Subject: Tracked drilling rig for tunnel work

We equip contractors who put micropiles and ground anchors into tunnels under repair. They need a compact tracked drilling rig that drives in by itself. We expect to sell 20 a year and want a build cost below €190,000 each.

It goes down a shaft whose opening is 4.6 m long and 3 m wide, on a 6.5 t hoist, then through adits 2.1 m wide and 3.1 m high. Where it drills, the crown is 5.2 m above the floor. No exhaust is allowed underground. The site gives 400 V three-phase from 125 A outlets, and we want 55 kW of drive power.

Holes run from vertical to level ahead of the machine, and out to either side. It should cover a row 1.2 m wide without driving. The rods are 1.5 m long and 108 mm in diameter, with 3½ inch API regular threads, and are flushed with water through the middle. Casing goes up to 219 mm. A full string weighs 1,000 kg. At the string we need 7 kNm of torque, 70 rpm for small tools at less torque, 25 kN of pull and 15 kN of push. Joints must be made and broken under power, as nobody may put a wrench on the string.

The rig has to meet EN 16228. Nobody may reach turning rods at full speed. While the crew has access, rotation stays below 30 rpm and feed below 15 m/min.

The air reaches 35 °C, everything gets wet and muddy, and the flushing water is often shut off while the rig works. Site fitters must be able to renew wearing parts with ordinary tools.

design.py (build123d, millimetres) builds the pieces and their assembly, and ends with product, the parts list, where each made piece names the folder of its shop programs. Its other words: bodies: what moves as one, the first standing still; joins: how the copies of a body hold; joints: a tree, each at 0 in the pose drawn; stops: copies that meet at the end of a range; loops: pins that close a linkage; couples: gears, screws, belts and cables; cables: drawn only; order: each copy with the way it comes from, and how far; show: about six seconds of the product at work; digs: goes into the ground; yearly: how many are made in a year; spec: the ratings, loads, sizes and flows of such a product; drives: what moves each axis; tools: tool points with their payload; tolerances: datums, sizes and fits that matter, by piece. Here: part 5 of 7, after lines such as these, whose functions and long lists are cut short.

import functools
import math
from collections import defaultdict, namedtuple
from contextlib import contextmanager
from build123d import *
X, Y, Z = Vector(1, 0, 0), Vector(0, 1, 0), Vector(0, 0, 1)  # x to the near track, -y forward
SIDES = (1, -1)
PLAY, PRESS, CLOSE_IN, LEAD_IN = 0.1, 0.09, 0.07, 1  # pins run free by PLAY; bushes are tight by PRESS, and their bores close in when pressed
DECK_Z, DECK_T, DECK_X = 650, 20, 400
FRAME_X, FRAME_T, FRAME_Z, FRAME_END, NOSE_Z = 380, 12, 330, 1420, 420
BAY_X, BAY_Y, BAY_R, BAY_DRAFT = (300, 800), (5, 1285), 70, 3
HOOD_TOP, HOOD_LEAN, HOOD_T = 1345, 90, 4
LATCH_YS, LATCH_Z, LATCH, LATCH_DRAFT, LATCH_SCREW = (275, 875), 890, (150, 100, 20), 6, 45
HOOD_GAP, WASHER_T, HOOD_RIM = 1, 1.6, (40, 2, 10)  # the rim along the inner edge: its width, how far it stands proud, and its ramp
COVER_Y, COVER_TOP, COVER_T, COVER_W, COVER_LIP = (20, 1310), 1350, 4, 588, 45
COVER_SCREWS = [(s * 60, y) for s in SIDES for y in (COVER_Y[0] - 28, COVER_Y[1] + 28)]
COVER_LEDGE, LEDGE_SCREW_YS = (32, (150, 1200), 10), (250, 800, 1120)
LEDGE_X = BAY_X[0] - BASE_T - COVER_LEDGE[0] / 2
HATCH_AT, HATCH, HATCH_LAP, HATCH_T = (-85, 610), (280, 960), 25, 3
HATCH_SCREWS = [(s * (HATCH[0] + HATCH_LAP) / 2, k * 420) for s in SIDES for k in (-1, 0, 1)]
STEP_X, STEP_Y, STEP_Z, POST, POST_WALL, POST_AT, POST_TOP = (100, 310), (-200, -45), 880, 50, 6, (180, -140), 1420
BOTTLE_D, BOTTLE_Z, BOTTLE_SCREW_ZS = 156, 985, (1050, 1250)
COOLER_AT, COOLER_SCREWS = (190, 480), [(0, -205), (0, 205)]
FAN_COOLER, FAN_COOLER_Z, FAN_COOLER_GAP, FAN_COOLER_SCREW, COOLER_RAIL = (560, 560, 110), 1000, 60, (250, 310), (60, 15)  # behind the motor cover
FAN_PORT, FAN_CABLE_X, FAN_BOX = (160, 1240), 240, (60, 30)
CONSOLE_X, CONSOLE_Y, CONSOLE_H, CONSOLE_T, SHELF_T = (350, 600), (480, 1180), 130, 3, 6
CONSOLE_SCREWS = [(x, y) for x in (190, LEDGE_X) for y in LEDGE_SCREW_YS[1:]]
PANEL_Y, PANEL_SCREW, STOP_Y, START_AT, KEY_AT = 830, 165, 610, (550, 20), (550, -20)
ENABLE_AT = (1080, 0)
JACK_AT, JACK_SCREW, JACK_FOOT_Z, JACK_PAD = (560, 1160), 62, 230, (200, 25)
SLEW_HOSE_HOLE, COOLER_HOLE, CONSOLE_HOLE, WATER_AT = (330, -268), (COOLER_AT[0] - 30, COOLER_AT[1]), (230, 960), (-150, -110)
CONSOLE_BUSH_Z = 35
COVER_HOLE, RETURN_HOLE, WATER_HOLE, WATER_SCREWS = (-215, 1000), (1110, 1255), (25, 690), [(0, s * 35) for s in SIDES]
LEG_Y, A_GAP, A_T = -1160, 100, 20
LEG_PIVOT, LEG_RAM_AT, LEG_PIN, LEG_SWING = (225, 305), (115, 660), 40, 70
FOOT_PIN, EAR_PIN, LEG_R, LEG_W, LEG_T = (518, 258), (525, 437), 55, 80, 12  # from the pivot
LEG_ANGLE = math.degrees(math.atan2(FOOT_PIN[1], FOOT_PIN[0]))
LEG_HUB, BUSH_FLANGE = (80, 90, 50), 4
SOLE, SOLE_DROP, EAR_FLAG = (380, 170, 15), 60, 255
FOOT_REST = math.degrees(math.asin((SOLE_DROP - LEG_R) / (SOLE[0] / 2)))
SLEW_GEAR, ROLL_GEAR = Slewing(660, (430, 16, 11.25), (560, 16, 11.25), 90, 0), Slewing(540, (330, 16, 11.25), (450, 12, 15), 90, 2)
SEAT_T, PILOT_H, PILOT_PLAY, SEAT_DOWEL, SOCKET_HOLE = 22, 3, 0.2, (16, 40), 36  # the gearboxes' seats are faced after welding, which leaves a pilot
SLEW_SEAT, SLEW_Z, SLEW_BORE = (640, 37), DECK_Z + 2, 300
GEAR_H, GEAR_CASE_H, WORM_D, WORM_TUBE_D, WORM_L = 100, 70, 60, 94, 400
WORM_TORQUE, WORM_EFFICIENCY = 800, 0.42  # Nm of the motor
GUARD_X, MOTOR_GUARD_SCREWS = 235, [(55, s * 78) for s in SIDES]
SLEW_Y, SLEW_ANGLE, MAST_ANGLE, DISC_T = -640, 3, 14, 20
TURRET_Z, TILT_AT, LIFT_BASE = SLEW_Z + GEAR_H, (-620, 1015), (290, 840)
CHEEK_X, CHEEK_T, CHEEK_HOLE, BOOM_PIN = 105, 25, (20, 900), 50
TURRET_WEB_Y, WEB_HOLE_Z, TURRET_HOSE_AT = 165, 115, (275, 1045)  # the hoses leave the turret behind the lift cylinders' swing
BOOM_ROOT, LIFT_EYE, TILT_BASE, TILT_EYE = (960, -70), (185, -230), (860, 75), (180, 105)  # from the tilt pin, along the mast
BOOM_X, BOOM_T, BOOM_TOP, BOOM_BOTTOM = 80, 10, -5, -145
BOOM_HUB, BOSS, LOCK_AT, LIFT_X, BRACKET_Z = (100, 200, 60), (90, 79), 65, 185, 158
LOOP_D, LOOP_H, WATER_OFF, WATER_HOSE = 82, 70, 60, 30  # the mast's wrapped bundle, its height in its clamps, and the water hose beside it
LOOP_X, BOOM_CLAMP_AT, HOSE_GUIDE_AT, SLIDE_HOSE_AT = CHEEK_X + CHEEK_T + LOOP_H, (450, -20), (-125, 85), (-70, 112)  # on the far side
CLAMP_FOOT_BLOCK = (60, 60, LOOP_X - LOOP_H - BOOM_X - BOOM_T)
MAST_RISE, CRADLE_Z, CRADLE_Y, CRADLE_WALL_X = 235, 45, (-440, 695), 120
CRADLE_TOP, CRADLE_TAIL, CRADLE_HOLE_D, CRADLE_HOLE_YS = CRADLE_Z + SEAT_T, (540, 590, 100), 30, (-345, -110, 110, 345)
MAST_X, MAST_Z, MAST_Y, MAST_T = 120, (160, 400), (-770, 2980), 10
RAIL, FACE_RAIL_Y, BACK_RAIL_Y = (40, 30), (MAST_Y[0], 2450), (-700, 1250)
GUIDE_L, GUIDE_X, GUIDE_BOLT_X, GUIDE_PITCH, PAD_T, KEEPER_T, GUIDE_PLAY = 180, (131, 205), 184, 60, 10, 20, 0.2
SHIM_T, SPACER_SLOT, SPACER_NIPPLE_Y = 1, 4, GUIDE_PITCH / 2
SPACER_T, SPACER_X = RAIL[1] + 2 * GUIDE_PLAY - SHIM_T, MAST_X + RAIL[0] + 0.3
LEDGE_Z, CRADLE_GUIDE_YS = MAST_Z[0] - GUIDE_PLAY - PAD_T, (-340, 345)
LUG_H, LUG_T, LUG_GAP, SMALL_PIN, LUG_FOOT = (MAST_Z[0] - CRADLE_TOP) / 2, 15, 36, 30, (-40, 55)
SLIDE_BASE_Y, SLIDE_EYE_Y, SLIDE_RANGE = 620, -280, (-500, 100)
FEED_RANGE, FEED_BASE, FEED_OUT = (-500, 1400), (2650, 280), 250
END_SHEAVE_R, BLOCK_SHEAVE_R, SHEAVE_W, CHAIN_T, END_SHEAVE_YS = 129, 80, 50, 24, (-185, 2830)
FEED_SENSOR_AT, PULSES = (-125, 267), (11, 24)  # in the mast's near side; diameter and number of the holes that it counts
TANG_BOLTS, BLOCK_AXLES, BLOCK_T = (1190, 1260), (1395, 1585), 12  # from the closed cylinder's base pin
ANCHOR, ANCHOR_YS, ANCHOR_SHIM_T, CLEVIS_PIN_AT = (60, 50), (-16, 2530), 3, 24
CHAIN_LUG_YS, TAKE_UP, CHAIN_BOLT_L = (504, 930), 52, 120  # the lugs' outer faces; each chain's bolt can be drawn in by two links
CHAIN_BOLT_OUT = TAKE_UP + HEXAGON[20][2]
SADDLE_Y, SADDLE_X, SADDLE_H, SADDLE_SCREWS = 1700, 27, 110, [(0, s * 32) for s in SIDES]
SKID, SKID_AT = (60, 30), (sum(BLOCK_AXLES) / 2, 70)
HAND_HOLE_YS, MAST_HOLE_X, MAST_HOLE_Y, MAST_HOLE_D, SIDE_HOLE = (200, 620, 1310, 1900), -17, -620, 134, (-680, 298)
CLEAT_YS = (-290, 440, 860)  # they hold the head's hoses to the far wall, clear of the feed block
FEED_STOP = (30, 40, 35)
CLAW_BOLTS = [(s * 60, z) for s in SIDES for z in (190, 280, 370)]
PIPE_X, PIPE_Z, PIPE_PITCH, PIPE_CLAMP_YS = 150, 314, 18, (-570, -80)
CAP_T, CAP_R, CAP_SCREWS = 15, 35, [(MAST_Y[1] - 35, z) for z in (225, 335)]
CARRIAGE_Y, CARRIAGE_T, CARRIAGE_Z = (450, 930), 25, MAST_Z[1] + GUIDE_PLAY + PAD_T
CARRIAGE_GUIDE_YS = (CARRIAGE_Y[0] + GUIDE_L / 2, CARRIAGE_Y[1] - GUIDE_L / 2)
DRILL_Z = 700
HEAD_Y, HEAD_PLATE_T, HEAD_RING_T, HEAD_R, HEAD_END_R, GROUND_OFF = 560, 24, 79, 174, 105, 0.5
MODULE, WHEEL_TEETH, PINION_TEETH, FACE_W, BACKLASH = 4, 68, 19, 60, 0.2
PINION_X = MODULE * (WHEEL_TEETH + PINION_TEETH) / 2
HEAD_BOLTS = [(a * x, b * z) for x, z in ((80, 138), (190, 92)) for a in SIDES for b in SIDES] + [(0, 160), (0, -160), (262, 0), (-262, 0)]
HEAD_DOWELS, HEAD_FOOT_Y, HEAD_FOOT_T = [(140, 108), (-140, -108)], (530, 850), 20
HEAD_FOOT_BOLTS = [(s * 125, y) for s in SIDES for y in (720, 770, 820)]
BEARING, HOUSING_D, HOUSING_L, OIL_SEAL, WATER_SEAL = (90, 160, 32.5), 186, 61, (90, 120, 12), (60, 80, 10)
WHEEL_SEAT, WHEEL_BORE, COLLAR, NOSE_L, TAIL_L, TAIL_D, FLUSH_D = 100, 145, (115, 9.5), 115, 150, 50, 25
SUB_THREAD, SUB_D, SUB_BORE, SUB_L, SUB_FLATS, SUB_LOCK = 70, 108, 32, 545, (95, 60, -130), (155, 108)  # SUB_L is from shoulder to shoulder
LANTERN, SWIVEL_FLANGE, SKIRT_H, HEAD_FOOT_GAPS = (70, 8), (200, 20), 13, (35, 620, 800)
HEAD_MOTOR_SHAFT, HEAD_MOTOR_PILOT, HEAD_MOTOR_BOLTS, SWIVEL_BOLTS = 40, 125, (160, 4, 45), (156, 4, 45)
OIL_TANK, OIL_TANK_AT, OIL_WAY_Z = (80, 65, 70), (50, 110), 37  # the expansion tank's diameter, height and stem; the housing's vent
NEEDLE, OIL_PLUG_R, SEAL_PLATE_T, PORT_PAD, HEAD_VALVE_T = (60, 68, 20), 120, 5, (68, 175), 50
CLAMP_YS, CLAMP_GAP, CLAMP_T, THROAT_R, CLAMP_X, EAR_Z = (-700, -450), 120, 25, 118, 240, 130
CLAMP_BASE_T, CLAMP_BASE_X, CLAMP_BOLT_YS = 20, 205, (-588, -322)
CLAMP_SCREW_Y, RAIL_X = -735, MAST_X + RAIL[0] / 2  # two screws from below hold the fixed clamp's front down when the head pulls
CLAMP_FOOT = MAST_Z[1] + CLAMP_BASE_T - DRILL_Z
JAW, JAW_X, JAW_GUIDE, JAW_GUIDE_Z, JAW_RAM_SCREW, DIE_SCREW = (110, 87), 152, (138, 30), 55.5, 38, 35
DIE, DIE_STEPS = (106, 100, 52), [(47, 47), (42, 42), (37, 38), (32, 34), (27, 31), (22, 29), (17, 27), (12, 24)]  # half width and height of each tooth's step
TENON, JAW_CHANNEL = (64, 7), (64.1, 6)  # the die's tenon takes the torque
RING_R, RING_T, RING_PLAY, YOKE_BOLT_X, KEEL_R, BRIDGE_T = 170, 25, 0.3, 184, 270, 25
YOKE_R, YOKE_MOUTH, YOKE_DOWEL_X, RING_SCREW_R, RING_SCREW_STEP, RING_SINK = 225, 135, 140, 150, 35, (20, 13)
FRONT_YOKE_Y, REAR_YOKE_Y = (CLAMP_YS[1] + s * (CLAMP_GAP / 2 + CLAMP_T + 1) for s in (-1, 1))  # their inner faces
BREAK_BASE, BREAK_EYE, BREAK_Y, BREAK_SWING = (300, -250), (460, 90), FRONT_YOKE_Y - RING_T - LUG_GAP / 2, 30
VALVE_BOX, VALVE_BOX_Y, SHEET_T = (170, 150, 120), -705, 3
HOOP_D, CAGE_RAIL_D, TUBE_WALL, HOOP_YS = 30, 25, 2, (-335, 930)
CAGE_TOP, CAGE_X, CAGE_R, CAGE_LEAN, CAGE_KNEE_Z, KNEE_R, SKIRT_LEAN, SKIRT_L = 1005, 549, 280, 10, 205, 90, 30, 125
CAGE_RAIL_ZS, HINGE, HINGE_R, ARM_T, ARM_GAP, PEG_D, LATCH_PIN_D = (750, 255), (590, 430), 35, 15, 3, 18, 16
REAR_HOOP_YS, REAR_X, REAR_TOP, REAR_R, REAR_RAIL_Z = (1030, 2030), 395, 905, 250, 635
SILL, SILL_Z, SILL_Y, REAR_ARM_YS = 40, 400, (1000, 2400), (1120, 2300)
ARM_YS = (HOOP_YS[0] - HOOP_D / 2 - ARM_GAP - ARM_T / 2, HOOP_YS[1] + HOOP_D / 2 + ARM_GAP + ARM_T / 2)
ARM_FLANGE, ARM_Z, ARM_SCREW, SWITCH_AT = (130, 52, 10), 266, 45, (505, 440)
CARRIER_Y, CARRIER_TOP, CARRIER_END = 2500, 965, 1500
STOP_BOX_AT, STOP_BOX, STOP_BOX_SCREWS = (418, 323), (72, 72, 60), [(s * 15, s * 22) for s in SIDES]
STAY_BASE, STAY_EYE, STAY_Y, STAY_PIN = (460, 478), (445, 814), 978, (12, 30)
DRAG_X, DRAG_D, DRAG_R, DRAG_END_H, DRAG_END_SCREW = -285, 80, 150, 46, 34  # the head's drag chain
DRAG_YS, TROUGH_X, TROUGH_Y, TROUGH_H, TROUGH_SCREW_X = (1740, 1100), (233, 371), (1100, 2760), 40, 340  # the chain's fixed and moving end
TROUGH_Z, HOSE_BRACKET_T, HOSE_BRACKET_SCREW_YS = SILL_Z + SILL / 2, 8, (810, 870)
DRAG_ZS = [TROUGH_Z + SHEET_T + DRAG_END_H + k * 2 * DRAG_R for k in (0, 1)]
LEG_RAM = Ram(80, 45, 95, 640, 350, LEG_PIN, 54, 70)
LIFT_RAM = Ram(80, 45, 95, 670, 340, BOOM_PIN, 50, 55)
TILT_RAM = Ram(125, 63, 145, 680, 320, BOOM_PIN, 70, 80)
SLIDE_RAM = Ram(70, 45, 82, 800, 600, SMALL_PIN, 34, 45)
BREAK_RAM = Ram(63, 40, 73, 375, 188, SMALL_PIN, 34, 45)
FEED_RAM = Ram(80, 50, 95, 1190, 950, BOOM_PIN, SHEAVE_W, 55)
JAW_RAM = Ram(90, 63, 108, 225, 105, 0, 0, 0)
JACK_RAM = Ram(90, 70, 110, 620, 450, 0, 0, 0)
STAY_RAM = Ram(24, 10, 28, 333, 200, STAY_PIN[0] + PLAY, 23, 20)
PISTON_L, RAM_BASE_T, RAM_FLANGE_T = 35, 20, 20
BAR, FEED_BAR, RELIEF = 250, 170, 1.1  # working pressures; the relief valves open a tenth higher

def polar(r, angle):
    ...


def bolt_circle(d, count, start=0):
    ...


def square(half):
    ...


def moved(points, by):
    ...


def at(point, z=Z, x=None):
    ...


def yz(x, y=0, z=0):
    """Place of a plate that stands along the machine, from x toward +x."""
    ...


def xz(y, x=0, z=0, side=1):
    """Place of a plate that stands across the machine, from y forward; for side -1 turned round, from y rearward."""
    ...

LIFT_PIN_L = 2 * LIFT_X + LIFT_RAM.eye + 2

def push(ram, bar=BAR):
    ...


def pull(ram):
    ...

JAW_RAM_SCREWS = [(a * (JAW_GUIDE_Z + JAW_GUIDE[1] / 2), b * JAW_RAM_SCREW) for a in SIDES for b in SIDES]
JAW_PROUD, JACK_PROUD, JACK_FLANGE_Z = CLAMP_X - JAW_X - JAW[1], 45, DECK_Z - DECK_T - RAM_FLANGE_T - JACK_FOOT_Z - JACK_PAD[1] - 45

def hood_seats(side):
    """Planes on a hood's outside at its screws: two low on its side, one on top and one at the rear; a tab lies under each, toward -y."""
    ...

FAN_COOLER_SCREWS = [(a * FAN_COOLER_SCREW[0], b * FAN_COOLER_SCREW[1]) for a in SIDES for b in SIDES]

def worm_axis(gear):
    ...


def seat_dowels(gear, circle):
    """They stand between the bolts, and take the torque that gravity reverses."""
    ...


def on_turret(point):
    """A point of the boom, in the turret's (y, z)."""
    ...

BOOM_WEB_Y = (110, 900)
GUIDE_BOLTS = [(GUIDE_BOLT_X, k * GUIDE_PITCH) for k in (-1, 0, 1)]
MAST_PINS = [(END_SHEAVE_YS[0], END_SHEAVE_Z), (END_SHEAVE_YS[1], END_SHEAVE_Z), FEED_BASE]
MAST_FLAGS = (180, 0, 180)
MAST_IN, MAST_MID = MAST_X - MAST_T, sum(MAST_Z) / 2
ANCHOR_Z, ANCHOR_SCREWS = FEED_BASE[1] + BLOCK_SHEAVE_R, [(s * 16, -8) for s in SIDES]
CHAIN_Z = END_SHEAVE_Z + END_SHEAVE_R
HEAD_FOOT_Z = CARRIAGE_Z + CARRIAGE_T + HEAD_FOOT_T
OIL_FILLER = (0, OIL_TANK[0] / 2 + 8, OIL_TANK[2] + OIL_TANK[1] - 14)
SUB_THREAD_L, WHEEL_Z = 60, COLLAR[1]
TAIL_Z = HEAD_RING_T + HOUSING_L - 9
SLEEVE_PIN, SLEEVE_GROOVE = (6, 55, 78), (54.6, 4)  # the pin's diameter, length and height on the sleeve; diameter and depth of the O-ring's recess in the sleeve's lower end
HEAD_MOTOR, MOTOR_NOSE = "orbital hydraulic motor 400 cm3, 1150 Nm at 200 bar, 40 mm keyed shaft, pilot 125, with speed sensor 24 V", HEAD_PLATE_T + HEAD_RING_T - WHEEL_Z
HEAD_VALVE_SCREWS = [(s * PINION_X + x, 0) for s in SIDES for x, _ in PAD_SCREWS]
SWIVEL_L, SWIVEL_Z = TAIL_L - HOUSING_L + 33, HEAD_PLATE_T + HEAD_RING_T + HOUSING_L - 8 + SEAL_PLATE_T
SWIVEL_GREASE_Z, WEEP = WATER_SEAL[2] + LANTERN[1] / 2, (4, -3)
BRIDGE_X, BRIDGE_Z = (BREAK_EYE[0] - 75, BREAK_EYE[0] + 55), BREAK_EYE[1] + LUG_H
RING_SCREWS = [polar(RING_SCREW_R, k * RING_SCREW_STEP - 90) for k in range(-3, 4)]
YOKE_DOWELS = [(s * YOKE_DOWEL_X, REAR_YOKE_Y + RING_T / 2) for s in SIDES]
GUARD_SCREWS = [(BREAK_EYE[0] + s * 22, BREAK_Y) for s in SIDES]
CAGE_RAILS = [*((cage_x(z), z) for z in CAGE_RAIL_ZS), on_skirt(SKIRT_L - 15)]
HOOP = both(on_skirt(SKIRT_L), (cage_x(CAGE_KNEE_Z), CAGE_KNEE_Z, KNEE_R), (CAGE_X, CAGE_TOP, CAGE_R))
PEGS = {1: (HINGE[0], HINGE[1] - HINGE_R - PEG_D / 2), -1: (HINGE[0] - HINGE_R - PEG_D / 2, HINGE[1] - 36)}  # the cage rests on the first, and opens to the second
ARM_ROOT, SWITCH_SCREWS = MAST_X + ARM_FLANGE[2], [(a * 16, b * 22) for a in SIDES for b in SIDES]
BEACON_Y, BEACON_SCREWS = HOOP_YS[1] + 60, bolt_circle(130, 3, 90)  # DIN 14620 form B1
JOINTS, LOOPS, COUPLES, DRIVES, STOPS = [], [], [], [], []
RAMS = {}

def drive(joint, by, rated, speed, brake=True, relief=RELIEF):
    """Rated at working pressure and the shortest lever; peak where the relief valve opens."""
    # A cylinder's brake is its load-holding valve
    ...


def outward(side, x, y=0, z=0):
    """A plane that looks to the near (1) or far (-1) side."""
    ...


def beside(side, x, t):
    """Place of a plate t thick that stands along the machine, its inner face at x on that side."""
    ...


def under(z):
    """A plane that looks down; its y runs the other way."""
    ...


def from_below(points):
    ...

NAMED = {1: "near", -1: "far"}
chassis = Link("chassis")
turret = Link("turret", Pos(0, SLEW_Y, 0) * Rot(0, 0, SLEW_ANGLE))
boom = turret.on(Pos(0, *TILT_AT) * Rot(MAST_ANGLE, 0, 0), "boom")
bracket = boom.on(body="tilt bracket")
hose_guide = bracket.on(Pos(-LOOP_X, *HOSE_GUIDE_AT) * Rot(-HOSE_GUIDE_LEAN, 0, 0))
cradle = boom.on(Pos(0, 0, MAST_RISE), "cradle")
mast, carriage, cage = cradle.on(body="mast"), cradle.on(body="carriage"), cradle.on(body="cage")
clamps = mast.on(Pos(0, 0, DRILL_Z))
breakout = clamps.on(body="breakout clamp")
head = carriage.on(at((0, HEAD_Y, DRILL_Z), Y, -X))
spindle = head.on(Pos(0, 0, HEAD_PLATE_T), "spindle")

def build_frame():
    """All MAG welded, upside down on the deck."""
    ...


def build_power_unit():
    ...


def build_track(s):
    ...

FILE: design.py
def build_stabilisers(s):
    name, c = NAMED[s], chassis
    plane = c.on(xz(LEG_Y, side=s))
    leg = plane.on(Pos(*LEG_PIVOT), name + " leg")
    beam = leg.on(Rot(0, 0, LEG_ANGLE))
    with beam.group(name + " leg", X, 300):
        cheek = leg.put("Leg cheek", Pos(0, 0, -LEG_W / 2))
        webs = [beam.put("Leg web", at((math.hypot(*FOOT_PIN) / 2, v * 33, 0), Y * v, X), Z, weld=cheek) for v in SIDES]
        cheeks = [cheek, leg.put("Leg cheek", Pos(0, 0, LEG_W / 2 - LEG_T), Z, weld=webs)]
        for centre, angle in (((0, 0), -100), (FOOT_PIN, LEG_ANGLE + 90)):
            place = Pos(*centre, -LEG_HUB[1] / 2) * Rot(0, 0, angle)
            hub = leg.put("Leg hub", place, Z, weld=cheeks)
            leg.nipple(place, LEG_HUB)
            for v in SIDES:
                leg.put("Leg bush", at((*centre, v * LEG_HUB[1] / 2), Z * v), Z * v, 60, press=hub)
    front, inward = LEG_Y - A_GAP / 2 - A_T, 90 + 90 * s
    c.pin("Leg pin", LEG_PIN, xz(front), (s * LEG_PIVOT[0], LEG_PIVOT[1]), inward)
    foot = leg.on(Pos(*FOOT_PIN) * Rot(0, 0, LEG_ANGLE - FOOT_REST), name + " foot")
    facing = Rot(0, 90 - 90 * s, 0)  # both feet have their flags in front
    with foot.group(name + " foot", -Y, 200):
        sole = foot.put("Foot sole", at((0, -SOLE_DROP, 0), -Y, X))
        for z in (A_GAP / 2, -A_GAP / 2 - A_T):
            foot.put("Foot cheek", facing * Pos(0, 0, z), Y, weld=sole)
    foot.pin("Leg pin", LEG_PIN, facing * Pos(0, 0, A_GAP / 2 + A_T), (0, 0), 200)
    ear = moved([EAR_PIN], LEG_PIVOT)[0]
    by = plane.ram(name + " leg", LEG_RAM, "Leg", (*LEG_RAM_AT, 0), (*ear, 0), Y, leg, Y)
    c.step(Z, 100, *[c.add("Eye spacer", at((s * LEG_RAM_AT[0], LEG_Y + v * (LEG_RAM.eye / 2 + 0.5), LEG_RAM_AT[1]), Y * v)) for v in SIDES])
    c.pin("Leg pin", LEG_PIN, xz(front), (s * LEG_RAM_AT[0], LEG_RAM_AT[1]), inward)
    leg.pin("Ear pin", LEG_PIN, Pos(0, 0, s * LEG_W / 2) * facing, (s * EAR_PIN[0], EAR_PIN[1]), 90 + s * (EAR_FLAG - 90))
    leg.joint(name + " leg", "hinge", c, (0, 0, 0), -Z, (0, LEG_SWING))
    foot.joint(name + " foot", "hinge", leg, (0, 0, 0), Z, (0, 68))  # it swings free, and the ground levels it
    STOPS.extend({"joint": name + " foot", "at": a, "between": [sole, cheek]} for a in (0, 68))
    drive(name + " leg", by, push(LEG_RAM) * 0.17, 4)
    jack = c.on(Pos(s * JACK_AT[0], JACK_AT[1], JACK_FOOT_Z + JACK_PAD[1] + JACK_PROUD))
    ram = jack.on(body=name + " jack")
    with jack.group(name + " jack", -Z, 700):
        by = [jack.add("Jack barrel"), ram.add("Jack rod")]
        jack.step(None, 0, *by)
    jack.bolts(16, 40, square(JACK_SCREW), under(JACK_FLANGE_Z))
    ram.put("Jack pad", Pos(0, 0, -JACK_PROUD - JACK_PAD[1]), -Z, 60)
    ram.bolts(16, 40, [(0, 0)], under(12 - JACK_PROUD - JACK_PAD[1]))
    ram.joint(name + " jack", "slide", c, (0, 0, 0), -Z, (0, JACK_RAM.stroke))
    drive(name + " jack", by, push(JACK_RAM), 30)


def build_slewing_gear(name, gear, seat, bolt, fixed, turning, span, speed, **more):
    worm, label, half = fixed.on(Pos(worm_axis(gear)), name + " worm"), name.capitalize(), SEAT_DOWEL[1] / 2
    for q in seat_dowels(gear, gear.inner):
        fixed.put("Seat dowel", Pos(*q, -half), Z, 60, press=seat)
    ring, rotor, motor = turning.add(label + " ring"), worm.add(label + " worm"), fixed.add(label + " motor", Pos(worm_axis(gear) + X * (WORM_L / 2)))
    fixed.step(Z, 300, fixed.add(label + " case"), ring, rotor, motor)
    fixed.bolts(16, bolt, bolt_circle(*gear.inner), Pos(0, 0, GEAR_CASE_H))
    for q in seat_dowels(gear, gear.outer):
        turning.put("Seat dowel", Pos(*q, GEAR_H - half), Z, 60, press=ring)
    turning.joint(name, "hinge", fixed, (0, 0, 45), Z, span, **more)
    worm.joint(worm.body, "hinge", fixed, (0, 0, 0), X)
    COUPLES.append({"follows": worm.body, "drive": name, "ratio": gear.ratio, "between": [rotor, ring], "unit": True})
    drive(name, [motor, rotor], WORM_TORQUE * gear.ratio * WORM_EFFICIENCY, speed)


def loop_clamp(seat, plate, way):
    """A clamp for the mast's hoses, on its foot."""
    foot = seat.put("Clamp foot", Pos(0, 0, -CLAMP_FOOT_BLOCK[2]), way, 100, weld=plate)
    seat.put("Loop clamp", way=Z, travel=100, weld=foot)


def build_boom():
    t, b, k, root = turret, boom, bracket, on_turret(BOOM_ROOT)
    build_slewing_gear("slew", SLEW_GEAR, "Slew seat-1", 100, chassis.on(Pos(0, SLEW_Y, SLEW_Z)), t.on(Pos(0, 0, SLEW_Z)), (-30 - SLEW_ANGLE, 30 - SLEW_ANGLE), 5)
    guard = Pos(GUARD_X, SLEW_Y + worm_axis(SLEW_GEAR).Y, DECK_Z)
    chassis.put("Slew motor guard", guard, Z)
    chassis.bolts(8, 20, MOTOR_GUARD_SCREWS, guard * Pos(0, 0, 4))
    with t.group("turret", Z):
        disc = t.put("Turret disc", Pos(0, 0, TURRET_Z))
        cheeks = {s: t.put("Turret cheek", beside(s, CHEEK_X, CHEEK_T), Z, weld=disc) for s in SIDES}
        t.put("Turret web", xz(TURRET_WEB_Y, 0, TURRET_Z + SEAT_T), Z, 600, weld=[disc, *cheeks.values()])
        for s in SIDES:
            t.put("Lift boss", at((s * BOOM_X, *LIFT_BASE), X * s, Y), X * s, 100, weld=cheeks[s])
        t.put("Turret tie", xz(LIFT_BASE[0] + 62, 0, LIFT_BASE[1] + 85), Y, weld=cheeks.values())
    t.bolts(16, 50, bolt_circle(*SLEW_GEAR.outer), Pos(0, 0, TURRET_Z + SEAT_T))
    with t.group("boom", Z):
        far = b.put("Boom side", beside(-1, BOOM_X, BOOM_T))
        flanges = [b.put("Boom flange", Pos(0, sum(BOOM_WEB_Y) / 2, z), X, weld=far) for z in (BOOM_BOTTOM, BOOM_TOP - BOOM_T)]
        for y in (BOOM_WEB_Y[0] + 20, BOOM_WEB_Y[1] - 10):
            b.put("Boom bulkhead", xz(y, 0, (BOOM_TOP + BOOM_BOTTOM) / 2), X, weld=[far, *flanges])
        sides = {-1: far, 1: b.put("Boom side", beside(1, BOOM_X, BOOM_T), X, weld=flanges)}
        places = [yz(-BOOM_HUB[1] / 2) * Rot(0, 0, 180), yz(-BOOM_HUB[1] / 2, *BOOM_ROOT)]
        hubs = [b.put("Boom hub", place, X, weld=sides.values()) for place in places]
        bosses = [b.put("Lift boss", at((s * BOOM_X, *LIFT_EYE), X * s, -Y), X * s, 100, weld=sides[s]) for s in SIDES]
        b.put("Lift tie", yz(-BOOM_X, *LIFT_EYE), -Z, weld=bosses)
        for s in SIDES:
            b.put("Tilt lug", beside(s, TILT_RAM.eye / 2 + 1, CHEEK_T), Z, weld=[flanges[1], hubs[1]])
        loop_clamp(b.on(outward(-1, LOOP_X - LOOP_H, *BOOM_CLAMP_AT)), far, Z)
        for hub, place, centre in zip(hubs, places, ((0, 0), BOOM_ROOT)):
            b.nipple(place, BOOM_HUB)
            for s in SIDES:
                b.put("Boom bush", outward(s, BOOM_HUB[1] / 2, *centre), X * s, 80, press=hub)
    t.pin("Boom pin", BOOM_PIN, yz(CHEEK_X + CHEEK_T), root, 240)
    ends = ((t, LIFT_BASE), (b, LIFT_EYE))
    for (link, centre), way in zip(ends, (Y, -Y)):
        link.put("Lift pin", yz(-LIFT_PIN_L / 2, *centre), X, 400)
        link.screws(12, 25, [(s * (BOOM_X + LOCK_AT), 0) for s in SIDES], at(Vector(0, *centre) + way * (25 + (BOOM_PIN - PLAY) / 2), way, X))
    for s in SIDES:
        by = t.ram(NAMED[s] + " lift", LIFT_RAM, "Lift", (s * LIFT_X, *LIFT_BASE), (s * LIFT_X, *on_turret(LIFT_EYE)), Z, b, X * s, 60)
        for link, centre in ends:
            link.put("Pin cap", outward(s, LIFT_PIN_L / 2, *centre), X * s, 30)
            link.bolts(16, 35, [(0, 0)], outward(s, LIFT_PIN_L / 2 + 10, *centre))
    b.joint("lift", "hinge", t, (0, *BOOM_ROOT), -X, (0, 60), after={"tilt": 90})
    drive("lift", by, 2 * push(LIFT_RAM) * 0.239, 4)  # both cylinders push, though only one is named
    by = b.ram("tilt", TILT_RAM, "Tilt", (0, *TILT_BASE), (0, *TILT_EYE), Z, k, Z)
    b.pin("Tilt ram pin", BOOM_PIN, yz(TILT_RAM.eye / 2 + 1 + CHEEK_T), TILT_BASE, 0, 150)
    with k.group("tilt bracket", Z):
        disc = k.put("Bracket disc", Pos(0, 0, BRACKET_Z))
        for s in SIDES:
            k.put("Tilt eye lug", beside(s, TILT_RAM.eye / 2 + 1, CHEEK_T), -Z, weld=disc)
        _, far = [k.put("Bracket cheek", beside(s, CHEEK_X, CHEEK_T), -Z, weld=disc) for s in SIDES]
        hose_guide.put("Hose guide", at((LOOP_H, 0, 0), Y, -Z), -X, 100, weld=far)
        for x, way in ((CHEEK_X + CHEEK_T, -X), (CHEEK_X, X)):
            k.put("Hose bush", at((-x, *SLIDE_HOSE_AT), way), way, 30, press=far)
    k.pin("Boom pin", BOOM_PIN, yz(CHEEK_X + CHEEK_T), (0, 0), 100)
    k.pin("Boom pin", BOOM_PIN, yz(CHEEK_X + CHEEK_T), TILT_EYE, 180)
    k.joint("tilt", "hinge", b, (0, 0, 0), X, (0, 100))
    drive("tilt", by, pull(TILT_RAM) * 0.147, 4)
    seat = Pos(0, 0, BRACKET_Z + SEAT_T) * Rot(0, 0, 90)
    build_slewing_gear("roll", ROLL_GEAR, disc, 90, k.on(seat), k.on(seat, "cradle"), (-90, 90), 4, after={"lift": 20, "tilt": 96})


def guide_place(s, y, z):
    return Pos(0, y, z) * Rot(0, 0, 90 - 90 * s)


def stack_guides(link, ys, z, up, names):
    """Stacks pads, spacers, shims and keepers from z on; gives the height that they reach."""
    for name in names:
        t = {"Guide pad": PAD_T, "Guide spacer": SPACER_T, "Guide shim": SHIM_T, "Guide keeper": KEEPER_T}[name]
        for s in SIDES:
            seats = [link.on(guide_place(s, y, z if up > 0 else z - t)) for y in ys]
            link.step(X * s, 100, *[seat.add(name) for seat in seats])
            if name == "Guide spacer":
                link.step(X * s, 15, *[seat.add("Grease nipple", at((GUIDE_X[1], SPACER_NIPPLE_Y, t / 2), X)) for seat in seats])
        z += up * t
    return z


def close_guides(link, ys, z, up, names):
    z = stack_guides(link, ys, z, up, names)
    link.bolts(16, 90, [(s * x, up * (y + v)) for s in SIDES for y in ys for x, v in GUIDE_BOLTS], at((0, 0, z), Z * up, X))


def build_cradle():
    c = cradle
    with c.group("cradle", Z):
        base = c.put("Cradle base", Pos(0, 0, CRADLE_Z))
        walls = {s: c.put("Cradle wall", beside(s, CRADLE_WALL_X, DISC_T), Z, weld=base) for s in SIDES}
        tie = c.put("Cradle tie", xz(CRADLE_Y[1]), Z, weld=[base, *walls.values()])
        for s in SIDES:
            for y in CRADLE_GUIDE_YS:
                c.put("Cradle ledge", guide_place(s, y, LEDGE_Z - KEEPER_T), Z, weld=walls[s])
            c.put("Clevis lug", Pos(0, SLIDE_BASE_Y, CRADLE_TOP + LUG_H) * beside(s, LUG_GAP / 2, LUG_T), Z, weld=[base, tie])
    c.bolts(16, 50, bolt_circle(*ROLL_GEAR.outer), Pos(0, 0, CRADLE_TOP))
    stack_guides(c, CRADLE_GUIDE_YS, LEDGE_Z, 1, ["Guide pad", "Guide spacer"])


def build_sheave(name, link, kind, place, way, travel):
    wheel = link.on(place * Pos(0, 0, -SHEAVE_W / 2), name)
    with link.group(name, way, travel):
        wheel.put("Sheave bush", way=Z, travel=60, press=wheel.put(kind))
    wheel.joint(name, "hinge", link, (0, 0, SHEAVE_W / 2), Z)

def build_mast():
    m, low = mast, MAST_Z[0] - LUG_H
    back = m.put("Mast back", Pos(0, 0, MAST_Z[0]))
    sides = {s: m.put("Mast side", beside(s, MAST_IN, MAST_T), X * s, weld=back) for s in SIDES}
    for y in CLEAT_YS:
        m.put("Hose cleat", Pos(0, y, 0), X, 60, weld=sides[-1])
    face = m.put("Mast face", Pos(0, 0, MAST_Z[1] - MAST_T), Z, weld=sides.values())
    foot = m.put("Foot plate", xz(MAST_Y[0]), -Y, weld=[back, face, *sides.values()])
    for s in SIDES:
        for name, z, seams in (("Face rail", MAST_Z[1] - RAIL[1] / 2, [sides[s], foot]), ("Back rail", MAST_Z[0] + RAIL[1] / 2, sides[s])):
            m.put(name, at((s * RAIL_X, 0, z - s * RAIL[1] / 2), Z * s, X * s), X * s, weld=seams)
        for end, travel, v in zip(CARRIAGE_Y, FEED_RANGE, (-1, 1)):
            stop = m.put("Feed stop", Pos(s * (MAST_X - 5), end + travel + v * FEED_STOP[1] / 2, MAST_Z[1]), Z, weld=sides[s])
            STOPS.extend([{"joint": "feed", "at": travel, "between": ["Carriage plate-1", stop]}] if s > 0 else [])
        m.put("Clevis lug", Pos(0, SLIDE_EYE_Y, low) * Rot(180, 0, 0) * beside(s, LUG_GAP / 2, LUG_T), -Z, weld=back)
    for y in PIPE_CLAMP_YS:
        m.put("Pipe clamp", outward(1, MAST_X, y, PIPE_Z), X, 100, weld=sides[1])
    m.put("Mast grommet", at((MAST_HOLE_X, MAST_HOLE_Y, MAST_Z[0]), -Z), -Z, 30, glue=back)
    loop_clamp(m.on(at((LOOP_H, MAST_HOLE_Y, MAST_Z[0] - CLAMP_FOOT_BLOCK[0] / 2), -X, Z)), back, -X)
    with m.group("claws", -Y):
        plate = m.put("Claw plate", xz(MAST_Y[0] - DISC_T))
        for s in SIDES:
            m.put("Foot claw", Pos(0, MAST_Y[0] - DISC_T, 0) * beside(s, 90, CHEEK_T), -Y, weld=plate)
    m.bolts(16, 40, CLAW_BOLTS, xz(MAST_Y[0] - 2 * DISC_T))

    def anchor(name, y, way, path):
        bar = m.on(Pos(0, y, ANCHOR_Z))
        with bar.group(name + " chain anchor", path):
            bar.put("Chain anchor")
            bar.put("Chain clevis", at(way * (ANCHOR[0] / 2), way, X), way, 40)
        for s in SIDES:
            bar.put("Anchor shim", outward(s, MAST_IN - ANCHOR_SHIM_T), path)
            bar.bolts(12, 30, ANCHOR_SCREWS, outward(s, MAST_X))

    def sleeves(centre, way):
        for s in SIDES:
            m.put("Mast sleeve", outward(s, SHEAVE_W / 2 + 0.5, *centre), way or [X * (-18 * s), Z * 200], 450)

    anchor("foot", ANCHOR_YS[0], Y, [Y * (HAND_HOLE_YS[0] - ANCHOR_YS[0]), Z * (MAST_MID - ANCHOR_Z), X * 300])  # by the first hand hole
    sleeves(MAST_PINS[0], None)
    build_sheave("foot sheave", m, "End sheave", yz(0, *MAST_PINS[0]), Z, 300)
    m.pin("Mast pin", BOOM_PIN, yz(MAST_X), MAST_PINS[0], MAST_FLAGS[0])
    m.put("Feed sensor", outward(1, MAST_X, *FEED_SENSOR_AT), X, 120)
    case = m.on(at((0, *FEED_BASE), Z, -Y))
    rod = case.on(Pos(FEED_OUT, 0, 0), "feed block")
    with m.group("feed cylinder", Y, 2300):
        by, half = [case.add("Feed barrel"), rod.add("Feed rod")], SHEAVE_W / 2 + 1
        m.step(None, 0, *by)
        for s in SIDES:
            with rod.group(NAMED[s] + " block plate", Y * s, 100):
                plate = rod.put("Block plate", xz(s * (half + BLOCK_T / 2) + BLOCK_T / 2))
                rod.put("Block skid", at((SKID_AT[0], s * (half + BLOCK_T), SKID_AT[1]), Y * s, X), Y * s, 100, weld=plate)
        rod.bolts(20, 100, [(u, 0) for u in TANG_BOLTS], xz(-half - BLOCK_T))
        for u in TANG_BOLTS:
            rod.nut(20, at((u, half + BLOCK_T, 0), Y))
        for name, u in zip(("pull sheave", "push sheave"), BLOCK_AXLES):
            build_sheave(name, rod, "Block sheave", xz(0, u), Z, 220)
            rod.pin("Block pin", BOOM_PIN, xz(-half - BLOCK_T), (u, 0), 90, 100)
    for s in SIDES:
        m.put("Barrel saddle", xz(SADDLE_Y, 0, FEED_BASE[1], s), Y, MAST_Y[1] - SADDLE_Y + 50)
        m.bolts(12, 25, SADDLE_SCREWS, outward(s, MAST_X, SADDLE_Y, FEED_BASE[1]))
    sleeves(FEED_BASE, Y)
    m.pin("Mast pin", BOOM_PIN, yz(MAST_X), FEED_BASE, MAST_FLAGS[2])
    anchor("top", ANCHOR_YS[1], -Y, [Y * (MAST_Y[1] - ANCHOR_YS[1] + 80)])
    build_sheave("top sheave", m, "End sheave", yz(0, *MAST_PINS[1]), Y, 320)
    sleeves(MAST_PINS[1], Y)
    m.pin("Mast pin", BOOM_PIN, yz(MAST_X), MAST_PINS[1], MAST_FLAGS[1])
    with m.group("mast cap", Y):
        m.put("Lifting eye", yz(-DISC_T / 2, MAST_Y[1] + CAP_R + CAP_T, MAST_MID), Y, weld=m.put("Mast cap"))
    for s in SIDES:
        m.bolts(12, 25, [(s * y, z) for y, z in CAP_SCREWS], outward(s, MAST_X + CAP_T))
    rod.joint("feed ram", "slide", m, (FEED_RAM.closed, 0, 0), X, (-FEED_OUT, FEED_RAM.stroke - FEED_OUT))
    carriage.joint("feed", "slide", m, (0, sum(CARRIAGE_Y) / 2, MAST_Z[1] - RAIL[1] / 2), Y, FEED_RANGE)
    COUPLES.append({"follows": "feed ram", "drive": "feed", "ratio": 0.5, "cable": True})  # the leaf chains double the stroke
    drive("feed", by, 0.47 * push(FEED_RAM, FEED_BAR), 260)  # pulling; the rod's side pushes with 25 kN
    RAMS["feed"] = case
    by = cradle.ram("slide", SLIDE_RAM, "Slide", (0, SLIDE_BASE_Y, low), (0, SLIDE_EYE_Y, low), Z, m, -Z)
    m.pin("Clevis pin", SMALL_PIN, yz(LUG_GAP / 2 + LUG_T), (SLIDE_EYE_Y, low), 180, 100)
    m.joint("slide", "slide", cradle, (0, 0, MAST_Z[0] + RAIL[1] / 2), Y, SLIDE_RANGE)
    drive("slide", by, pull(SLIDE_RAM), 50)  # a port relief holds its push to 160 bar


def drag_chain_end(link, end, t, bolt):
    """The fixed (0) or moving (1) end, bolted on a sheet t thick."""
    seat = link.on(Pos(DRAG_X, DRAG_YS[end], DRAG_ZS[end] - DRAG_END_H))
    seat.put("Drag chain end", way=Z, travel=100)
    seat.bolts(8, bolt, [(s * DRAG_END_SCREW, 0) for s in SIDES], under(-t))


def build_head():
    c, h, s, top = carriage, head, spindle, CARRIAGE_Z + CARRIAGE_T
    with c.group("carriage", Z):
        plate = c.put("Carriage plate", Pos(0, 0, CARRIAGE_Z))
        for y in (CHAIN_LUG_YS[0] + CHEEK_T, CHAIN_LUG_YS[1]):
            c.put("Chain lug", xz(y), Z, weld=plate)
        for y, way in zip(CHAIN_LUG_YS, (-Y, Y)):
            lug = c.on(at((0, y, CHAIN_Z), way, X))
            with lug.group(f"chain bolt {y}", Z, 100):
                lug.put("Chain bolt", Pos(0, 0, CHAIN_BOLT_OUT))
                lug.nut(20, Location(), [Z * -80])
            lug.nut(20, under(-CHEEK_T))
    close_guides(c, CARRIAGE_GUIDE_YS, CARRIAGE_Z, -1, ["Guide pad", "Guide spacer", "Guide shim", "Guide pad", "Guide keeper"])
    inner, outer = HEAD_PLATE_T + HEAD_RING_T, 2 * HEAD_PLATE_T + HEAD_RING_T

    def housing(place, plate):
        """A taper bearing comes apart: its cup is pressed in here, with the housing's end on the anvil, and its cone on the spindle."""
        seat = h.on(place)
        copy = seat.put("Bearing housing", way=-Z, travel=100, press=plate)
        seat.put("Bearing cup", under(BEARING[2]), -Z, 100, press=copy)
        seat.put("Oil seal", Pos(0, 0, HOUSING_L - 8 - OIL_SEAL[2]), Z, 40, press=copy)

    with c.group("head", Z):
        foot = c.put("Head foot", Pos(0, 0, top))
        front = c.put("Head front", at((0, HEAD_Y, DRILL_Z), Y, -X), Z, weld=foot)
        for side in SIDES:
            c.put("Head gusset", Pos(0, HEAD_Y + HEAD_PLATE_T, HEAD_FOOT_Z) * beside(side, 50, DISC_T), Y, weld=[foot, front])
        housing(under(HEAD_PLATE_T), front)
        h.step(Z, 40, *[h.add("Needle bearing", Pos(side * PINION_X, 0, HEAD_PLATE_T - NEEDLE[2]), press=front) for side in SIDES])
        ring = h.put("Head ring", Pos(0, 0, HEAD_PLATE_T), Z)  # its ground faces and the motors' flanges get flange sealant
        h.step(-Z, 60, *[h.add("Dowel", Pos(*q, HEAD_PLATE_T - 20), press=ring) for q in HEAD_DOWELS])
        with h.group("spindle", Z, 400):
            shaft = s.put("Spindle")
            lock = s.put("Locking assembly", Pos(0, 0, WHEEL_Z), Z, press=shaft)  # its screws spread it against spindle and wheel
            wheel = s.put("Head wheel", Pos(0, 0, WHEEL_Z), Z, press=lock)
            s.put("Wheel spacer", Pos(0, 0, WHEEL_Z + FACE_W), Z)
            for place, way in ((Pos(0, 0, HEAD_PLATE_T - BEARING[2]), -Z), (under(inner + BEARING[2]), Z)):
                h.on(body="spindle").put("Bearing cone", place, way, 200, press=shaft)
        with h.group("head cover", Z, 250):
            housing(Pos(0, 0, inner), h.put("Head cover", Pos(0, 0, inner)))
        h.step(Z, 60, *[h.add("Dowel", Pos(*q, inner - 20), press=ring) for q in HEAD_DOWELS])
        h.screws(12, 120, HEAD_BOLTS, Pos(0, 0, outer))
        h.put("Oil plug", at((0, -OIL_PLUG_R, 0), -Z), -Z, 20)
        h.screws(6, 8, [(0, 0)], at((0, -HOUSING_D / 2 - 0.04, HEAD_PLATE_T - OIL_WAY_Z), -Y))  # it plugs the lower housing's drain, with thread sealant
    c.bolts(16, 45, HEAD_FOOT_BOLTS, Pos(0, 0, HEAD_FOOT_Z))
    for side in SIDES:
        name = NAMED[-side] + " pinion"
        case = h.on(Pos(side * PINION_X, 0, outer))
        rotor = case.on(Rot(0, 0, 90 - 90 * side), name)
        with case.group(name, Z, 150):
            by = [case.add("Head motor"), rotor.add("Head motor shaft")]
            case.step(None, 0, *by)
            pinion = rotor.put("Head pinion", Pos(0, 0, -MOTOR_NOSE), -Z, 100, press=by[1])
        case.screws(12, 30, bolt_circle(*HEAD_MOTOR_BOLTS), Pos(0, 0, 18))
        rotor.joint(name, "hinge", c, (0, 0, 0), Z)
        COUPLES.append({"follows": name, "drive": "spindle", "ratio": -WHEEL_TEETH / PINION_TEETH, "between": [pinion, wheel]})
    with s.group("wash sleeve", Z, 120):
        wash = s.put("Wash sleeve", Pos(0, 0, TAIL_Z))
        s.put("Sleeve ring", Pos(0, 0, TAIL_Z + 0.5), -Z, 30, press=wash)
    s.put("Sleeve pin", at((0, -SLEEVE_PIN[1] / 2, TAIL_Z + SLEEVE_PIN[2]), Y), Y, 100, press=shaft)
    swivel = h.on(Pos(0, 0, SWIVEL_Z))
    swivel.put("Seal plate", Pos(0, 0, -SEAL_PLATE_T), Z, 150)
    with swivel.group("swivel", Z, 150):
        body, w = swivel.put("Swivel housing"), WATER_SEAL[2]
        swivel.put("Water seal", under(2 * w + LANTERN[1]), -Z, 60, press=body)  # their lips face the water
        swivel.put("Lantern ring", Pos(0, 0, w), -Z, 60)
        swivel.put("Water seal", under(w), -Z, 60, press=body)
        swivel.put("Grease nipple", at((0, SWIVEL_FLANGE[0] / 2, SWIVEL_GREASE_Z), Y), Y, 15)
    swivel.screws(10, 35, bolt_circle(*SWIVEL_BOLTS), Pos(0, 0, SWIVEL_FLANGE[1]))
    swivel.put("Water nipple", Pos(0, 0, SWIVEL_L), Z, 30)
    tank = h.on(Pos(*OIL_TANK_AT, outer))
    tank.put("Expansion tank", way=Z, travel=40)
    tank.put("Breather", at(OIL_FILLER, Y), Y, 20)
    valve = h.on(at((0, PORT_PAD[0], outer + PORT_PAD[1]), Y, X))
    valve.put("Head valve", way=Z, travel=60)
    valve.screws(10, 65, HEAD_VALVE_SCREWS, Pos(0, 0, HEAD_VALVE_T))
    lock = s.put("Sub lock", Pos(0, 0, -NOSE_L - SUB_LOCK[1] / 2), -Z, 80, clamp=shaft)
    with s.group("saver sub", -Z, 140):
        stem = s.put("Saver sub", Pos(0, 0, -NOSE_L), clamp=lock)
        s.put("Tool joint", Pos(0, 0, -NOSE_L - SUB_L), -Z, 30, weld=stem)
    with c.group("hose bracket", -X, 200):
        c.put("Hose bracket")
        drag_chain_end(c, 1, HOSE_BRACKET_T, 20)
    c.bolts(10, 25, [(-y, CARRIAGE_Z + CARRIAGE_T / 2) for y in HOSE_BRACKET_SCREW_YS], outward(-1, GUIDE_X[1] + HOSE_BRACKET_T))
    s.joint("spindle", "hinge", c, (0, 0, HEAD_RING_T / 2), Z)
    # In parallel the motors give 8 kNm at 42 rpm, in series 4 kNm at 84 rpm; both drive, though only one is named
    drive("spindle", by, 8000, 250, brake=False, relief=1)  # the head valve's reliefs open at the motors' rated 200 bar


def build_clamps():
    c, b, half = clamps, breakout, CLAMP_GAP / 2

    def jaw_frame(link, s, y):
        return link.on(at((s * CLAMP_X, y, 0), X * s, Z))

    def body(link, y, plate):
        first = link.put(plate, xz(y - half))
        guides = [jaw_frame(link, s, y).put("Jaw guide", Pos(v * (JAW_GUIDE_Z + JAW_GUIDE[1] / 2), 0, 0), -Y * s, weld=first) for s in SIDES for v in SIDES]
        return first, link.put(plate, xz(y + half + CLAMP_T), Y, weld=guides)

    def yoke(name, y, way, **joins):
        seat = c.on(xz(y))
        c.step(way, 300, seat.add(name, **joins))
        seat.put("Grease nipple", at((-YOKE_R, 0, RING_T / 2), -X), -X, 15)

    with c.group("clamps", Z):
        with c.group("fixed clamp"):
            plates = body(c, CLAMP_YS[0], "Clamp plate")
            for s in SIDES:
                c.put("Throat rib", xz(CLAMP_YS[0] - half - CLAMP_T - (LEG_T if s < 0 else 0), side=s), -Y, weld=plates[0])
        base = c.put("Clamp base", Pos(0, 0, MAST_Z[1] - DRILL_Z), -Z, weld=plates)
        yoke("Front yoke", FRONT_YOKE_Y, Z, weld=base)
        c.put("Breakout lug", xz(BREAK_Y - LUG_GAP / 2), X, weld=base)
        box = c.on(yz(CLAMP_BASE_X + VALVE_BOX[0], VALVE_BOX_Y, CLAMP_FOOT - VALVE_BOX[2] / 2))
        box.put("Valve box", way=Z, weld=base)
        with c.group("breakout clamp", Y):
            plates = body(b, CLAMP_YS[1], "Breakout plate")
            bridge = b.put("Breakout bridge", Pos(0, 0, BRIDGE_Z), Z, weld=plates)
            for y in (BREAK_Y - LUG_GAP / 2, BREAK_Y + LUG_GAP / 2 + LUG_T):
                b.put("Clevis lug", xz(y, *BREAK_EYE) * Rot(0, 0, 180), -Z, weld=bridge)
            for s in SIDES:
                seat = b.on(xz(CLAMP_YS[1] - s * (half + CLAMP_T), side=s))
                seat.put("Breakout ring", way=Z, travel=100)
                seat.screws(12, 30, RING_SCREWS, Pos(0, 0, RING_T - RING_SINK[1]))
        yoke("Rear yoke", REAR_YOKE_Y + RING_T, Y)
        c.step(-Z, 60, *[c.add("Dowel", Pos(*q, MAST_Z[1] - DRILL_Z), press=base) for q in YOKE_DOWELS])
        c.bolts(12, 45, from_below([(s * YOKE_BOLT_X, REAR_YOKE_Y + RING_T / 2) for s in SIDES]), under(MAST_Z[1] - DRILL_Z))
        by = c.ram("breakout", BREAK_RAM, "Breakout", (BREAK_BASE[0], BREAK_Y, BREAK_BASE[1]), (BREAK_EYE[0], BREAK_Y, BREAK_EYE[1]), Z, b, X)
        c.pin("Clevis pin", SMALL_PIN, xz(BREAK_Y - LUG_GAP / 2 - LUG_T), BREAK_BASE, 180, 100)
        b.pin("Clevis pin", SMALL_PIN, xz(BREAK_Y - LUG_GAP / 2 - LUG_T), BREAK_EYE, 180, 100)
        b.joint("breakout", "hinge", c, (0, CLAMP_YS[1], 0), -Y, (0, BREAK_SWING))
        drive("breakout", by, pull(BREAK_RAM) * 0.322, 10)  # it loosens a right-hand joint as it pulls; a port relief holds its push to 60 bar
        for link, y, label in ((c, CLAMP_YS[0], "clamp"), (b, CLAMP_YS[1], "breakout")):
            for s in SIDES:
                name, case = f"{NAMED[s]} {label} jaw", jaw_frame(link, s, y)
                jaw, face = case.on(body=name), under(JAW_X - CLAMP_X)
                with case.group(name, Z, 200):
                    by = [case.add("Jaw barrel"), jaw.add("Jaw rod")]
                    case.step(None, 0, *by)
                    jaw.put("Jaw", face, -Z, 50)
                    floor = face * Pos(0, 0, -JAW_CHANNEL[1])
                    jaw.screws(16, 90, [(0, 0)], floor * Pos(0, 0, -18))
                    jaw.put("Jaw die", floor, -Z, 50)
                    jaw.screws(10, 30, [(0, v * DIE_SCREW) for v in SIDES], floor * Pos(0, 0, DIE_STEPS[-1][1] - 10))
                case.screws(16, 50, JAW_RAM_SCREWS, Pos(0, 0, RAM_FLANGE_T))
                jaw.joint(name, "slide", link, (0, 0, 0), -Z, (0, JAW_RAM.stroke))
                drive(name, by, push(JAW_RAM), 30)
                RAMS[name] = case
        b.put("Breakout guard", Pos(0, 0, BRIDGE_Z + BRIDGE_T), Z)
        b.bolts(8, 20, GUARD_SCREWS, Pos(0, 0, BRIDGE_Z + BRIDGE_T + SHEET_T))
        box.put("Clamp manifold", Pos(0, 0, -SHEET_T), -Z, 250)
        box.bolts(8, 16, [(s * 30, 0) for s in SIDES])
    c.bolts(16, 45, [(s * RAIL_X, y) for s in SIDES for y in CLAMP_BOLT_YS], Pos(0, 0, CLAMP_FOOT))
    mast.screws(16, 50, from_below([(s * RAIL_X, CLAMP_SCREW_Y) for s in SIDES]), under(MAST_Z[1] - RAIL[1]))


def build_cages():
    m = mast

    @contextmanager
    def flanged(name, s, y):
        with m.group(f"{NAMED[s]} {name}", X * s):
            yield m.put("Arm flange", outward(s, MAST_X, y, ARM_Z))
        m.bolts(10, 20, [(v * ARM_SCREW, 0) for v in SIDES], outward(s, ARM_ROOT, y, ARM_Z))

    pegs = {}
    for s in SIDES:
        for y, inward, label in zip(ARM_YS, (Y, -Y), ("front", "rear")):
            with flanged(label + " cage arm", s, y) as flange:
                arm = m.put("Latch arm" if s > 0 else "Cage arm", xz(y, side=s), X * s, weld=flange)
                pegs[s] = m.put("Cage peg", at(Vector(s * PEGS[s][0], y, PEGS[s][1]) - inward * (ARM_T / 2), inward), inward, 60, weld=arm)
                if s > 0 and label == "front":
                    m.put("Cage switch", at((SWITCH_AT[0], y + ARM_T / 2, SWITCH_AT[1]), Y, X), Y, 50)
                    m.bolts(6, 25, SWITCH_SCREWS, xz(y - ARM_T / 2, *SWITCH_AT))
        y = ARM_YS[0] - ARM_T / 2
        station = m.on(xz(y - STOP_BOX[2] / 2, s * STOP_BOX_AT[0], STOP_BOX_AT[1], s))
        m.step(-Y, 100, station.add("Stop box"), station.add("Stop mushroom", at((STOP_BOX[0] / 2, 0, 0), X)))
        m.screws(6, 70, [(s * x, z) for x, z in moved(STOP_BOX_SCREWS, STOP_BOX_AT)], xz(y - STOP_BOX[2]))
        for y in REAR_ARM_YS:
            with flanged(f"sill arm {y}", s, y) as flange:
                m.put("Sill arm", xz(y, side=s), X * s, weld=flange)
    with m.group("rear cage", Z, 700):
        sills = {s: m.put("Cage sill", at((s * REAR_X, SILL_Y[0], SILL_Z), Y, X * s), None if s > 0 else -X) for s in SIDES}
        half = {s: m.on(xz(REAR_HOOP_YS[s > 0], side=s)) for s in SIDES}
        rear = half[1].put("Rear hoop", way=Y, weld=sills.values())
        rails = {s: half[s].put("Rear rail", at((REAR_X, REAR_RAIL_Z, 0), Z, Y), Z * s, weld=rear) for s in SIDES}
        hoops = [rear, half[-1].put("Rear hoop", way=-Z, weld=[*sills.values(), *rails.values()])]
        half[1].put("Rear roof mesh", way=Y, weld=hoops)
        for s in SIDES:
            half[s].put("Rear side mesh", way=X, weld=hoops)
    for s in SIDES:
        m.screws(10, 25, [(s * y, SILL_Z) for y in REAR_ARM_YS], outward(s, REAR_X - SILL / 2 + 3))
        for y, way in zip(SILL_Y, (-Y, Y)):
            m.put("Sill plug", at((s * REAR_X, y, SILL_Z), way, X), way, 30, press=sills[s])
    with flanged("hose carrier", -1, CARRIER_Y) as flange:
        x = -ARM_ROOT - SILL / 2
        post = m.put("Carrier post", Pos(x, CARRIER_Y, ARM_Z - 22), -X, weld=flange)
        m.put("Carrier bar", at((x, CARRIER_END, CARRIER_TOP - 20), Y, X), -Y, weld=post)
    with m.group("hose trough", [Z * 10, Y * 2000]):
        m.put("Hose trough")
        drag_chain_end(m, 0, SHEET_T, 16)
    m.bolts(8, 12, [(-TROUGH_SCREW_X, y) for y in REAR_ARM_YS], Pos(0, 0, TROUGH_Z + SHEET_T), way=[Z * 27, Y * 2000])
    with cage.group("cage", Z, 1000):
        half = {s: cage.on(xz(HOOP_YS[s > 0], side=s)) for s in SIDES}
        rear = half[1].put("Cage hoop")
        rails = [half[s].put("Cage rail", at((*q, 0), Z, Vector(*polar(1, a))), Z * s, weld=rear) for s in SIDES for q, a in zip(CAGE_RAILS, (90 + CAGE_LEAN, 90 + CAGE_LEAN, 90 - SKIRT_LEAN))]
        hoops = [half[-1].put("Cage hoop", way=-Z, weld=rails), rear]
        lugs = {s: [cage.put("Latch lug" if s > 0 else "Cage lug", xz(y, side=s), -X * s, 100, weld=h) for y, h in zip(HOOP_YS, hoops)] for s in SIDES}
        cage.put("Stay lug", xz(HOOP_YS[1] + HOOP_D / 2, side=-1), Y, 100, weld=rear)
        half[1].put("Roof mesh", way=Y, weld=hoops)
        for s in SIDES:
            for name, way in (("Side mesh", Vector(*polar(1, CAGE_LEAN))), ("Skirt mesh", X)):
                half[s].put(name, way=way, weld=hoops)
        end, way = Vector(*HOOP[0]), Vector(*HOOP[0]) - Vector(*HOOP[1][:2])
        for y, tube in zip(HOOP_YS, hoops):
            for s in SIDES:
                cage.on(xz(y, side=s)).put("Hoop plug", at(end, way, Z), way.normalized(), 30, press=tube)
        lamp = cage.on(Pos(0, BEACON_Y, CAGE_TOP + HOOP_D / 2))
        lamp.put("Beacon plate", way=Z, weld=rear)
        lamp.put("Beacon", Pos(0, 0, 4), Z)
        lamp.screws(6, 16, from_below(BEACON_SCREWS), under(0))
    for y, inward in zip(ARM_YS, (Y, -Y)):
        m.put("Cage spacer", at(Vector(-HINGE[0], y, HINGE[1]) + inward * (ARM_T / 2), inward), X, 180)
    m.pin("Cage pin", SMALL_PIN, xz(ARM_YS[0] - ARM_T / 2), (-HINGE[0], HINGE[1]), 90, 60)
    m.pin("Cage pin", SMALL_PIN, xz(ARM_YS[1] + ARM_T / 2, side=-1), HINGE, 90, 60)
    latch = m.on(xz(ARM_YS[0] - ARM_T / 2, *HINGE), "latch pin")
    latch.put("Latch pin", way=Z, travel=70)
    latch.joint("latch pin", "slide", m, (0, 0, 0), Z, (0, 70), loose=True)  # its balls lock it until its button is pressed
    base, eye = ((-x, STAY_Y, z) for x, z in (STAY_BASE, STAY_EYE))
    stay = m.ram("stay", STAY_RAM, "Stay", base, eye, X, cage, Z)
    for link, (x, _, z), y in ((m, base, ARM_YS[1] + ARM_T / 2), (cage, eye, HOOP_YS[1] + HOOP_D / 2 + ARM_T)):
        link.put("Stay pin", at((x, y, z), Y), Y, 60)
    cage.joint("cage", "hinge", m, (-HINGE[0], sum(HOOP_YS) / 2, HINGE[1]), -Y, (0, 90), holds_by=stay)
    STOPS.extend([{"joint": "cage", "at": 0, "between": [lugs[1][1], pegs[1]]}, {"joint": "cage", "at": 90, "between": [lugs[-1][1], pegs[-1]]}])


def build_covers():
    c = chassis

    def hood_screws(points, plane):
        seat = c.on(plane)
        seat.step(Z, 20, *[seat.add("Hood washer", Pos(*q)) for q in points])
        seat.screws(6, 12, points, Pos(0, 0, WASHER_T))

    with c.group("motor cover", Z, 750):
        cover = c.put("Motor cover")
        c.weld_on("Screw pad", from_below(moved(COOLER_SCREWS, COOLER_AT) + CONSOLE_SCREWS[:2] + moved(HATCH_SCREWS, HATCH_AT)), under(COVER_TOP - COVER_T), cover)
        c.put("Edge ring", xz(COVER_Y[0] - COVER_T / 2, *COVER_HOLE), -Y, 30, glue=cover)
        c.put("Hose bush", xz(COVER_Y[0] - COVER_T / 2, *WATER_HOLE), -Y, 30, press=cover)
        for name, x in (("Return bush", FAN_PORT[0]), ("Return bush", -FAN_PORT[0]), ("Hose bush", FAN_CABLE_X)):
            c.put(name, at((x, COVER_Y[1] + COVER_T / 2, FAN_PORT[1]), Y), Y, 30, press=cover)
        c.put("Service hatch", Pos(*HATCH_AT, COVER_TOP), Z)
        c.bolts(8, 16, HATCH_SCREWS, Pos(*HATCH_AT, COVER_TOP + HATCH_T))
        c.put("Oil cooler", Pos(*COOLER_AT, COVER_TOP), Z)
        c.screws(8, 20, COOLER_SCREWS, Pos(*COOLER_AT, COVER_TOP + 5))
    c.screws(8, 20, COVER_SCREWS, Pos(0, 0, DECK_Z + COVER_T))
    c.screws(8, 12, [q for s in SIDES for y in LEDGE_SCREW_YS if (q := (s * LEDGE_X, y)) not in CONSOLE_SCREWS], Pos(0, 0, COVER_TOP))
    for s in SIDES:
        with c.group(NAMED[s] + " hood", X * s, 600):
            c.put(NAMED[s].capitalize() + " hood")
            for y in LATCH_YS:
                c.put("Hood latch", outward(s, BAY_X[1] - LATCH[2], y, LATCH_Z), X * s, 40)
                hood_screws([(v * LATCH_SCREW, 0) for v in SIDES], at((s * (BAY_X[1] - LATCH[2] - HOOD_T), y, LATCH_Z), -X * s, Y))
        for seat in hood_seats(s):
            hood_screws([(0, 0)], Location(seat))
    cooler = c.on(xz(FRAME_END + COOLER_RAIL[1], 0, FAN_COOLER_Z, -1))
    cooler.put("Fan cooler", way=Z)
    cooler.bolts(10, 20, FAN_COOLER_SCREWS, Pos(0, 0, 6))
    top = COVER_TOP + SHELF_T
    side = c.on(yz(CONSOLE_X[1], 0, top + CONSOLE_H / 2 - 12))
    with c.group("console", Z, 250):
        shell, panel_screws = c.put("Console shell", Pos(0, 0, top)), [(PANEL_Y + s * PANEL_SCREW, 0) for s in SIDES]
        side.weld_on("Weld nut", panel_screws, under(-CONSOLE_T), shell)
        shelf = c.put("Console shelf", Pos(0, 0, COVER_TOP), -Z, weld=shell)
        for y, s in zip(CONSOLE_Y, SIDES):
            c.put("Console end", xz(y + s * (CONSOLE_T + 3), sum(CONSOLE_X) / 2, top, s), -Y * s, weld=[shell, shelf])
        c.put("Hose bush", at((CONSOLE_X[0], CONSOLE_HOLE[1], top + CONSOLE_BUSH_Z), -X), -X, 30, press=shell)
        side.put("Stop button", Pos(STOP_Y, 0), Z, 60)
        side.put("Stop button nut", Pos(STOP_Y, 0, -CONSOLE_T - 6), [Z * -55, X * (PANEL_Y - STOP_Y), Z * 100])
        for name, centre in (("Start button", START_AT), ("Mode switch", KEY_AT), ("Enabling switch", ENABLE_AT)):
            side.put(name, Pos(*centre), Z, 60, clamp=shell)  # its nut behind the wall is left out
        side.put("Lever panel", Pos(PANEL_Y, 0), Z, 100)
        side.screws(6, 16, panel_screws, Pos(0, 0, 5))
    c.screws(8, 20, CONSOLE_SCREWS, Pos(0, 0, top))
    face = POST_AT[0] + POST / 2
    bottle = c.on(Pos(face + BOTTLE_D / 2 + 12, POST_AT[1], BOTTLE_Z))
    holder = bottle.put("Bottle bracket", way=X, travel=100)
    c.bolts(6, 10, [(POST_AT[1], z) for z in BOTTLE_SCREW_ZS], yz(face + 4))
    bottle.put("Extinguisher", way=Z, travel=320, clamp=holder)


build_frame()
build_power_unit()
for hand in SIDES:
    build_stabilisers(hand)
    build_track(hand)
build_boom()
build_covers()
build_cradle()
with mast.group("mast", Z, 400):
    build_mast()
    build_head()
close_guides(cradle, CRADLE_GUIDE_YS, LEDGE_Z + PAD_T + SPACER_T, 1, ["Guide shim", "Guide pad", "Guide keeper"])
cradle.pin("Clevis pin", SMALL_PIN, yz(LUG_GAP / 2 + LUG_T), (SLIDE_BASE_Y, MAST_Z[0] - LUG_H), 0, way=[Z * 72, Y * 17, Z * 200])
build_clamps()
build_cages()

# Hoses, chains and cables

CABLES, HOSE, THIN_HOSE, BIG_HOSE, RETURN_HOSE, SUCTION_HOSE, WIRE = [], 20, 12, 28, 42, 76, 8
DRAG_BEND_Y = DRAG_YS[0] + 20 - FEED_RANGE[0] / 2  # the bend travels half as far as the head


def via(link, *points):
    return [(link, p) for p in points]


def held(link, point, way):
    """A point of a route that the line passes in a given direction."""
    return [(link, point, Vector(way).normalized())]

def lay(d, route, r=None, finish="black rubber"):
    """Lays a line along the corners of a route, with bends of radius r where the legs are long enough."""
    points = [Vector(link.point(*p)) for link, p, *_ in route]
    legs = [b - a for a, b in zip(points, points[1:])]
    wants = [0, *(0 if way else (r or 3.2 * d) * math.tan(math.radians(a.get_angle(b)) / 2) for a, b, (_, _, *way) in zip(legs, legs[1:], route[1:])), 0]
    room = [min(1, 0.98 * leg.length / max(a + b, 1e-9)) for leg, a, b in zip(legs, wants, wants[1:])]
    through = []
    for k, ((link, _, *given), p) in enumerate(zip(route, points)):
        beside_it = [j for j in (k - 1, k) if 0 <= j < len(legs)]
        for j in beside_it[:1 if wants[k] < 1 else 2]:
            way = Vector(link.way(*given)) if given else legs[j].normalized()
            q = p + way * (wants[k] * min(room[i] for i in beside_it) * (1 if j == k else -1))
            through.append([link.body, [round(v, 1) for v in q], [round(v, 4) for v in way]])
    CABLES.append({"d": d, "finish": finish, "through": through})
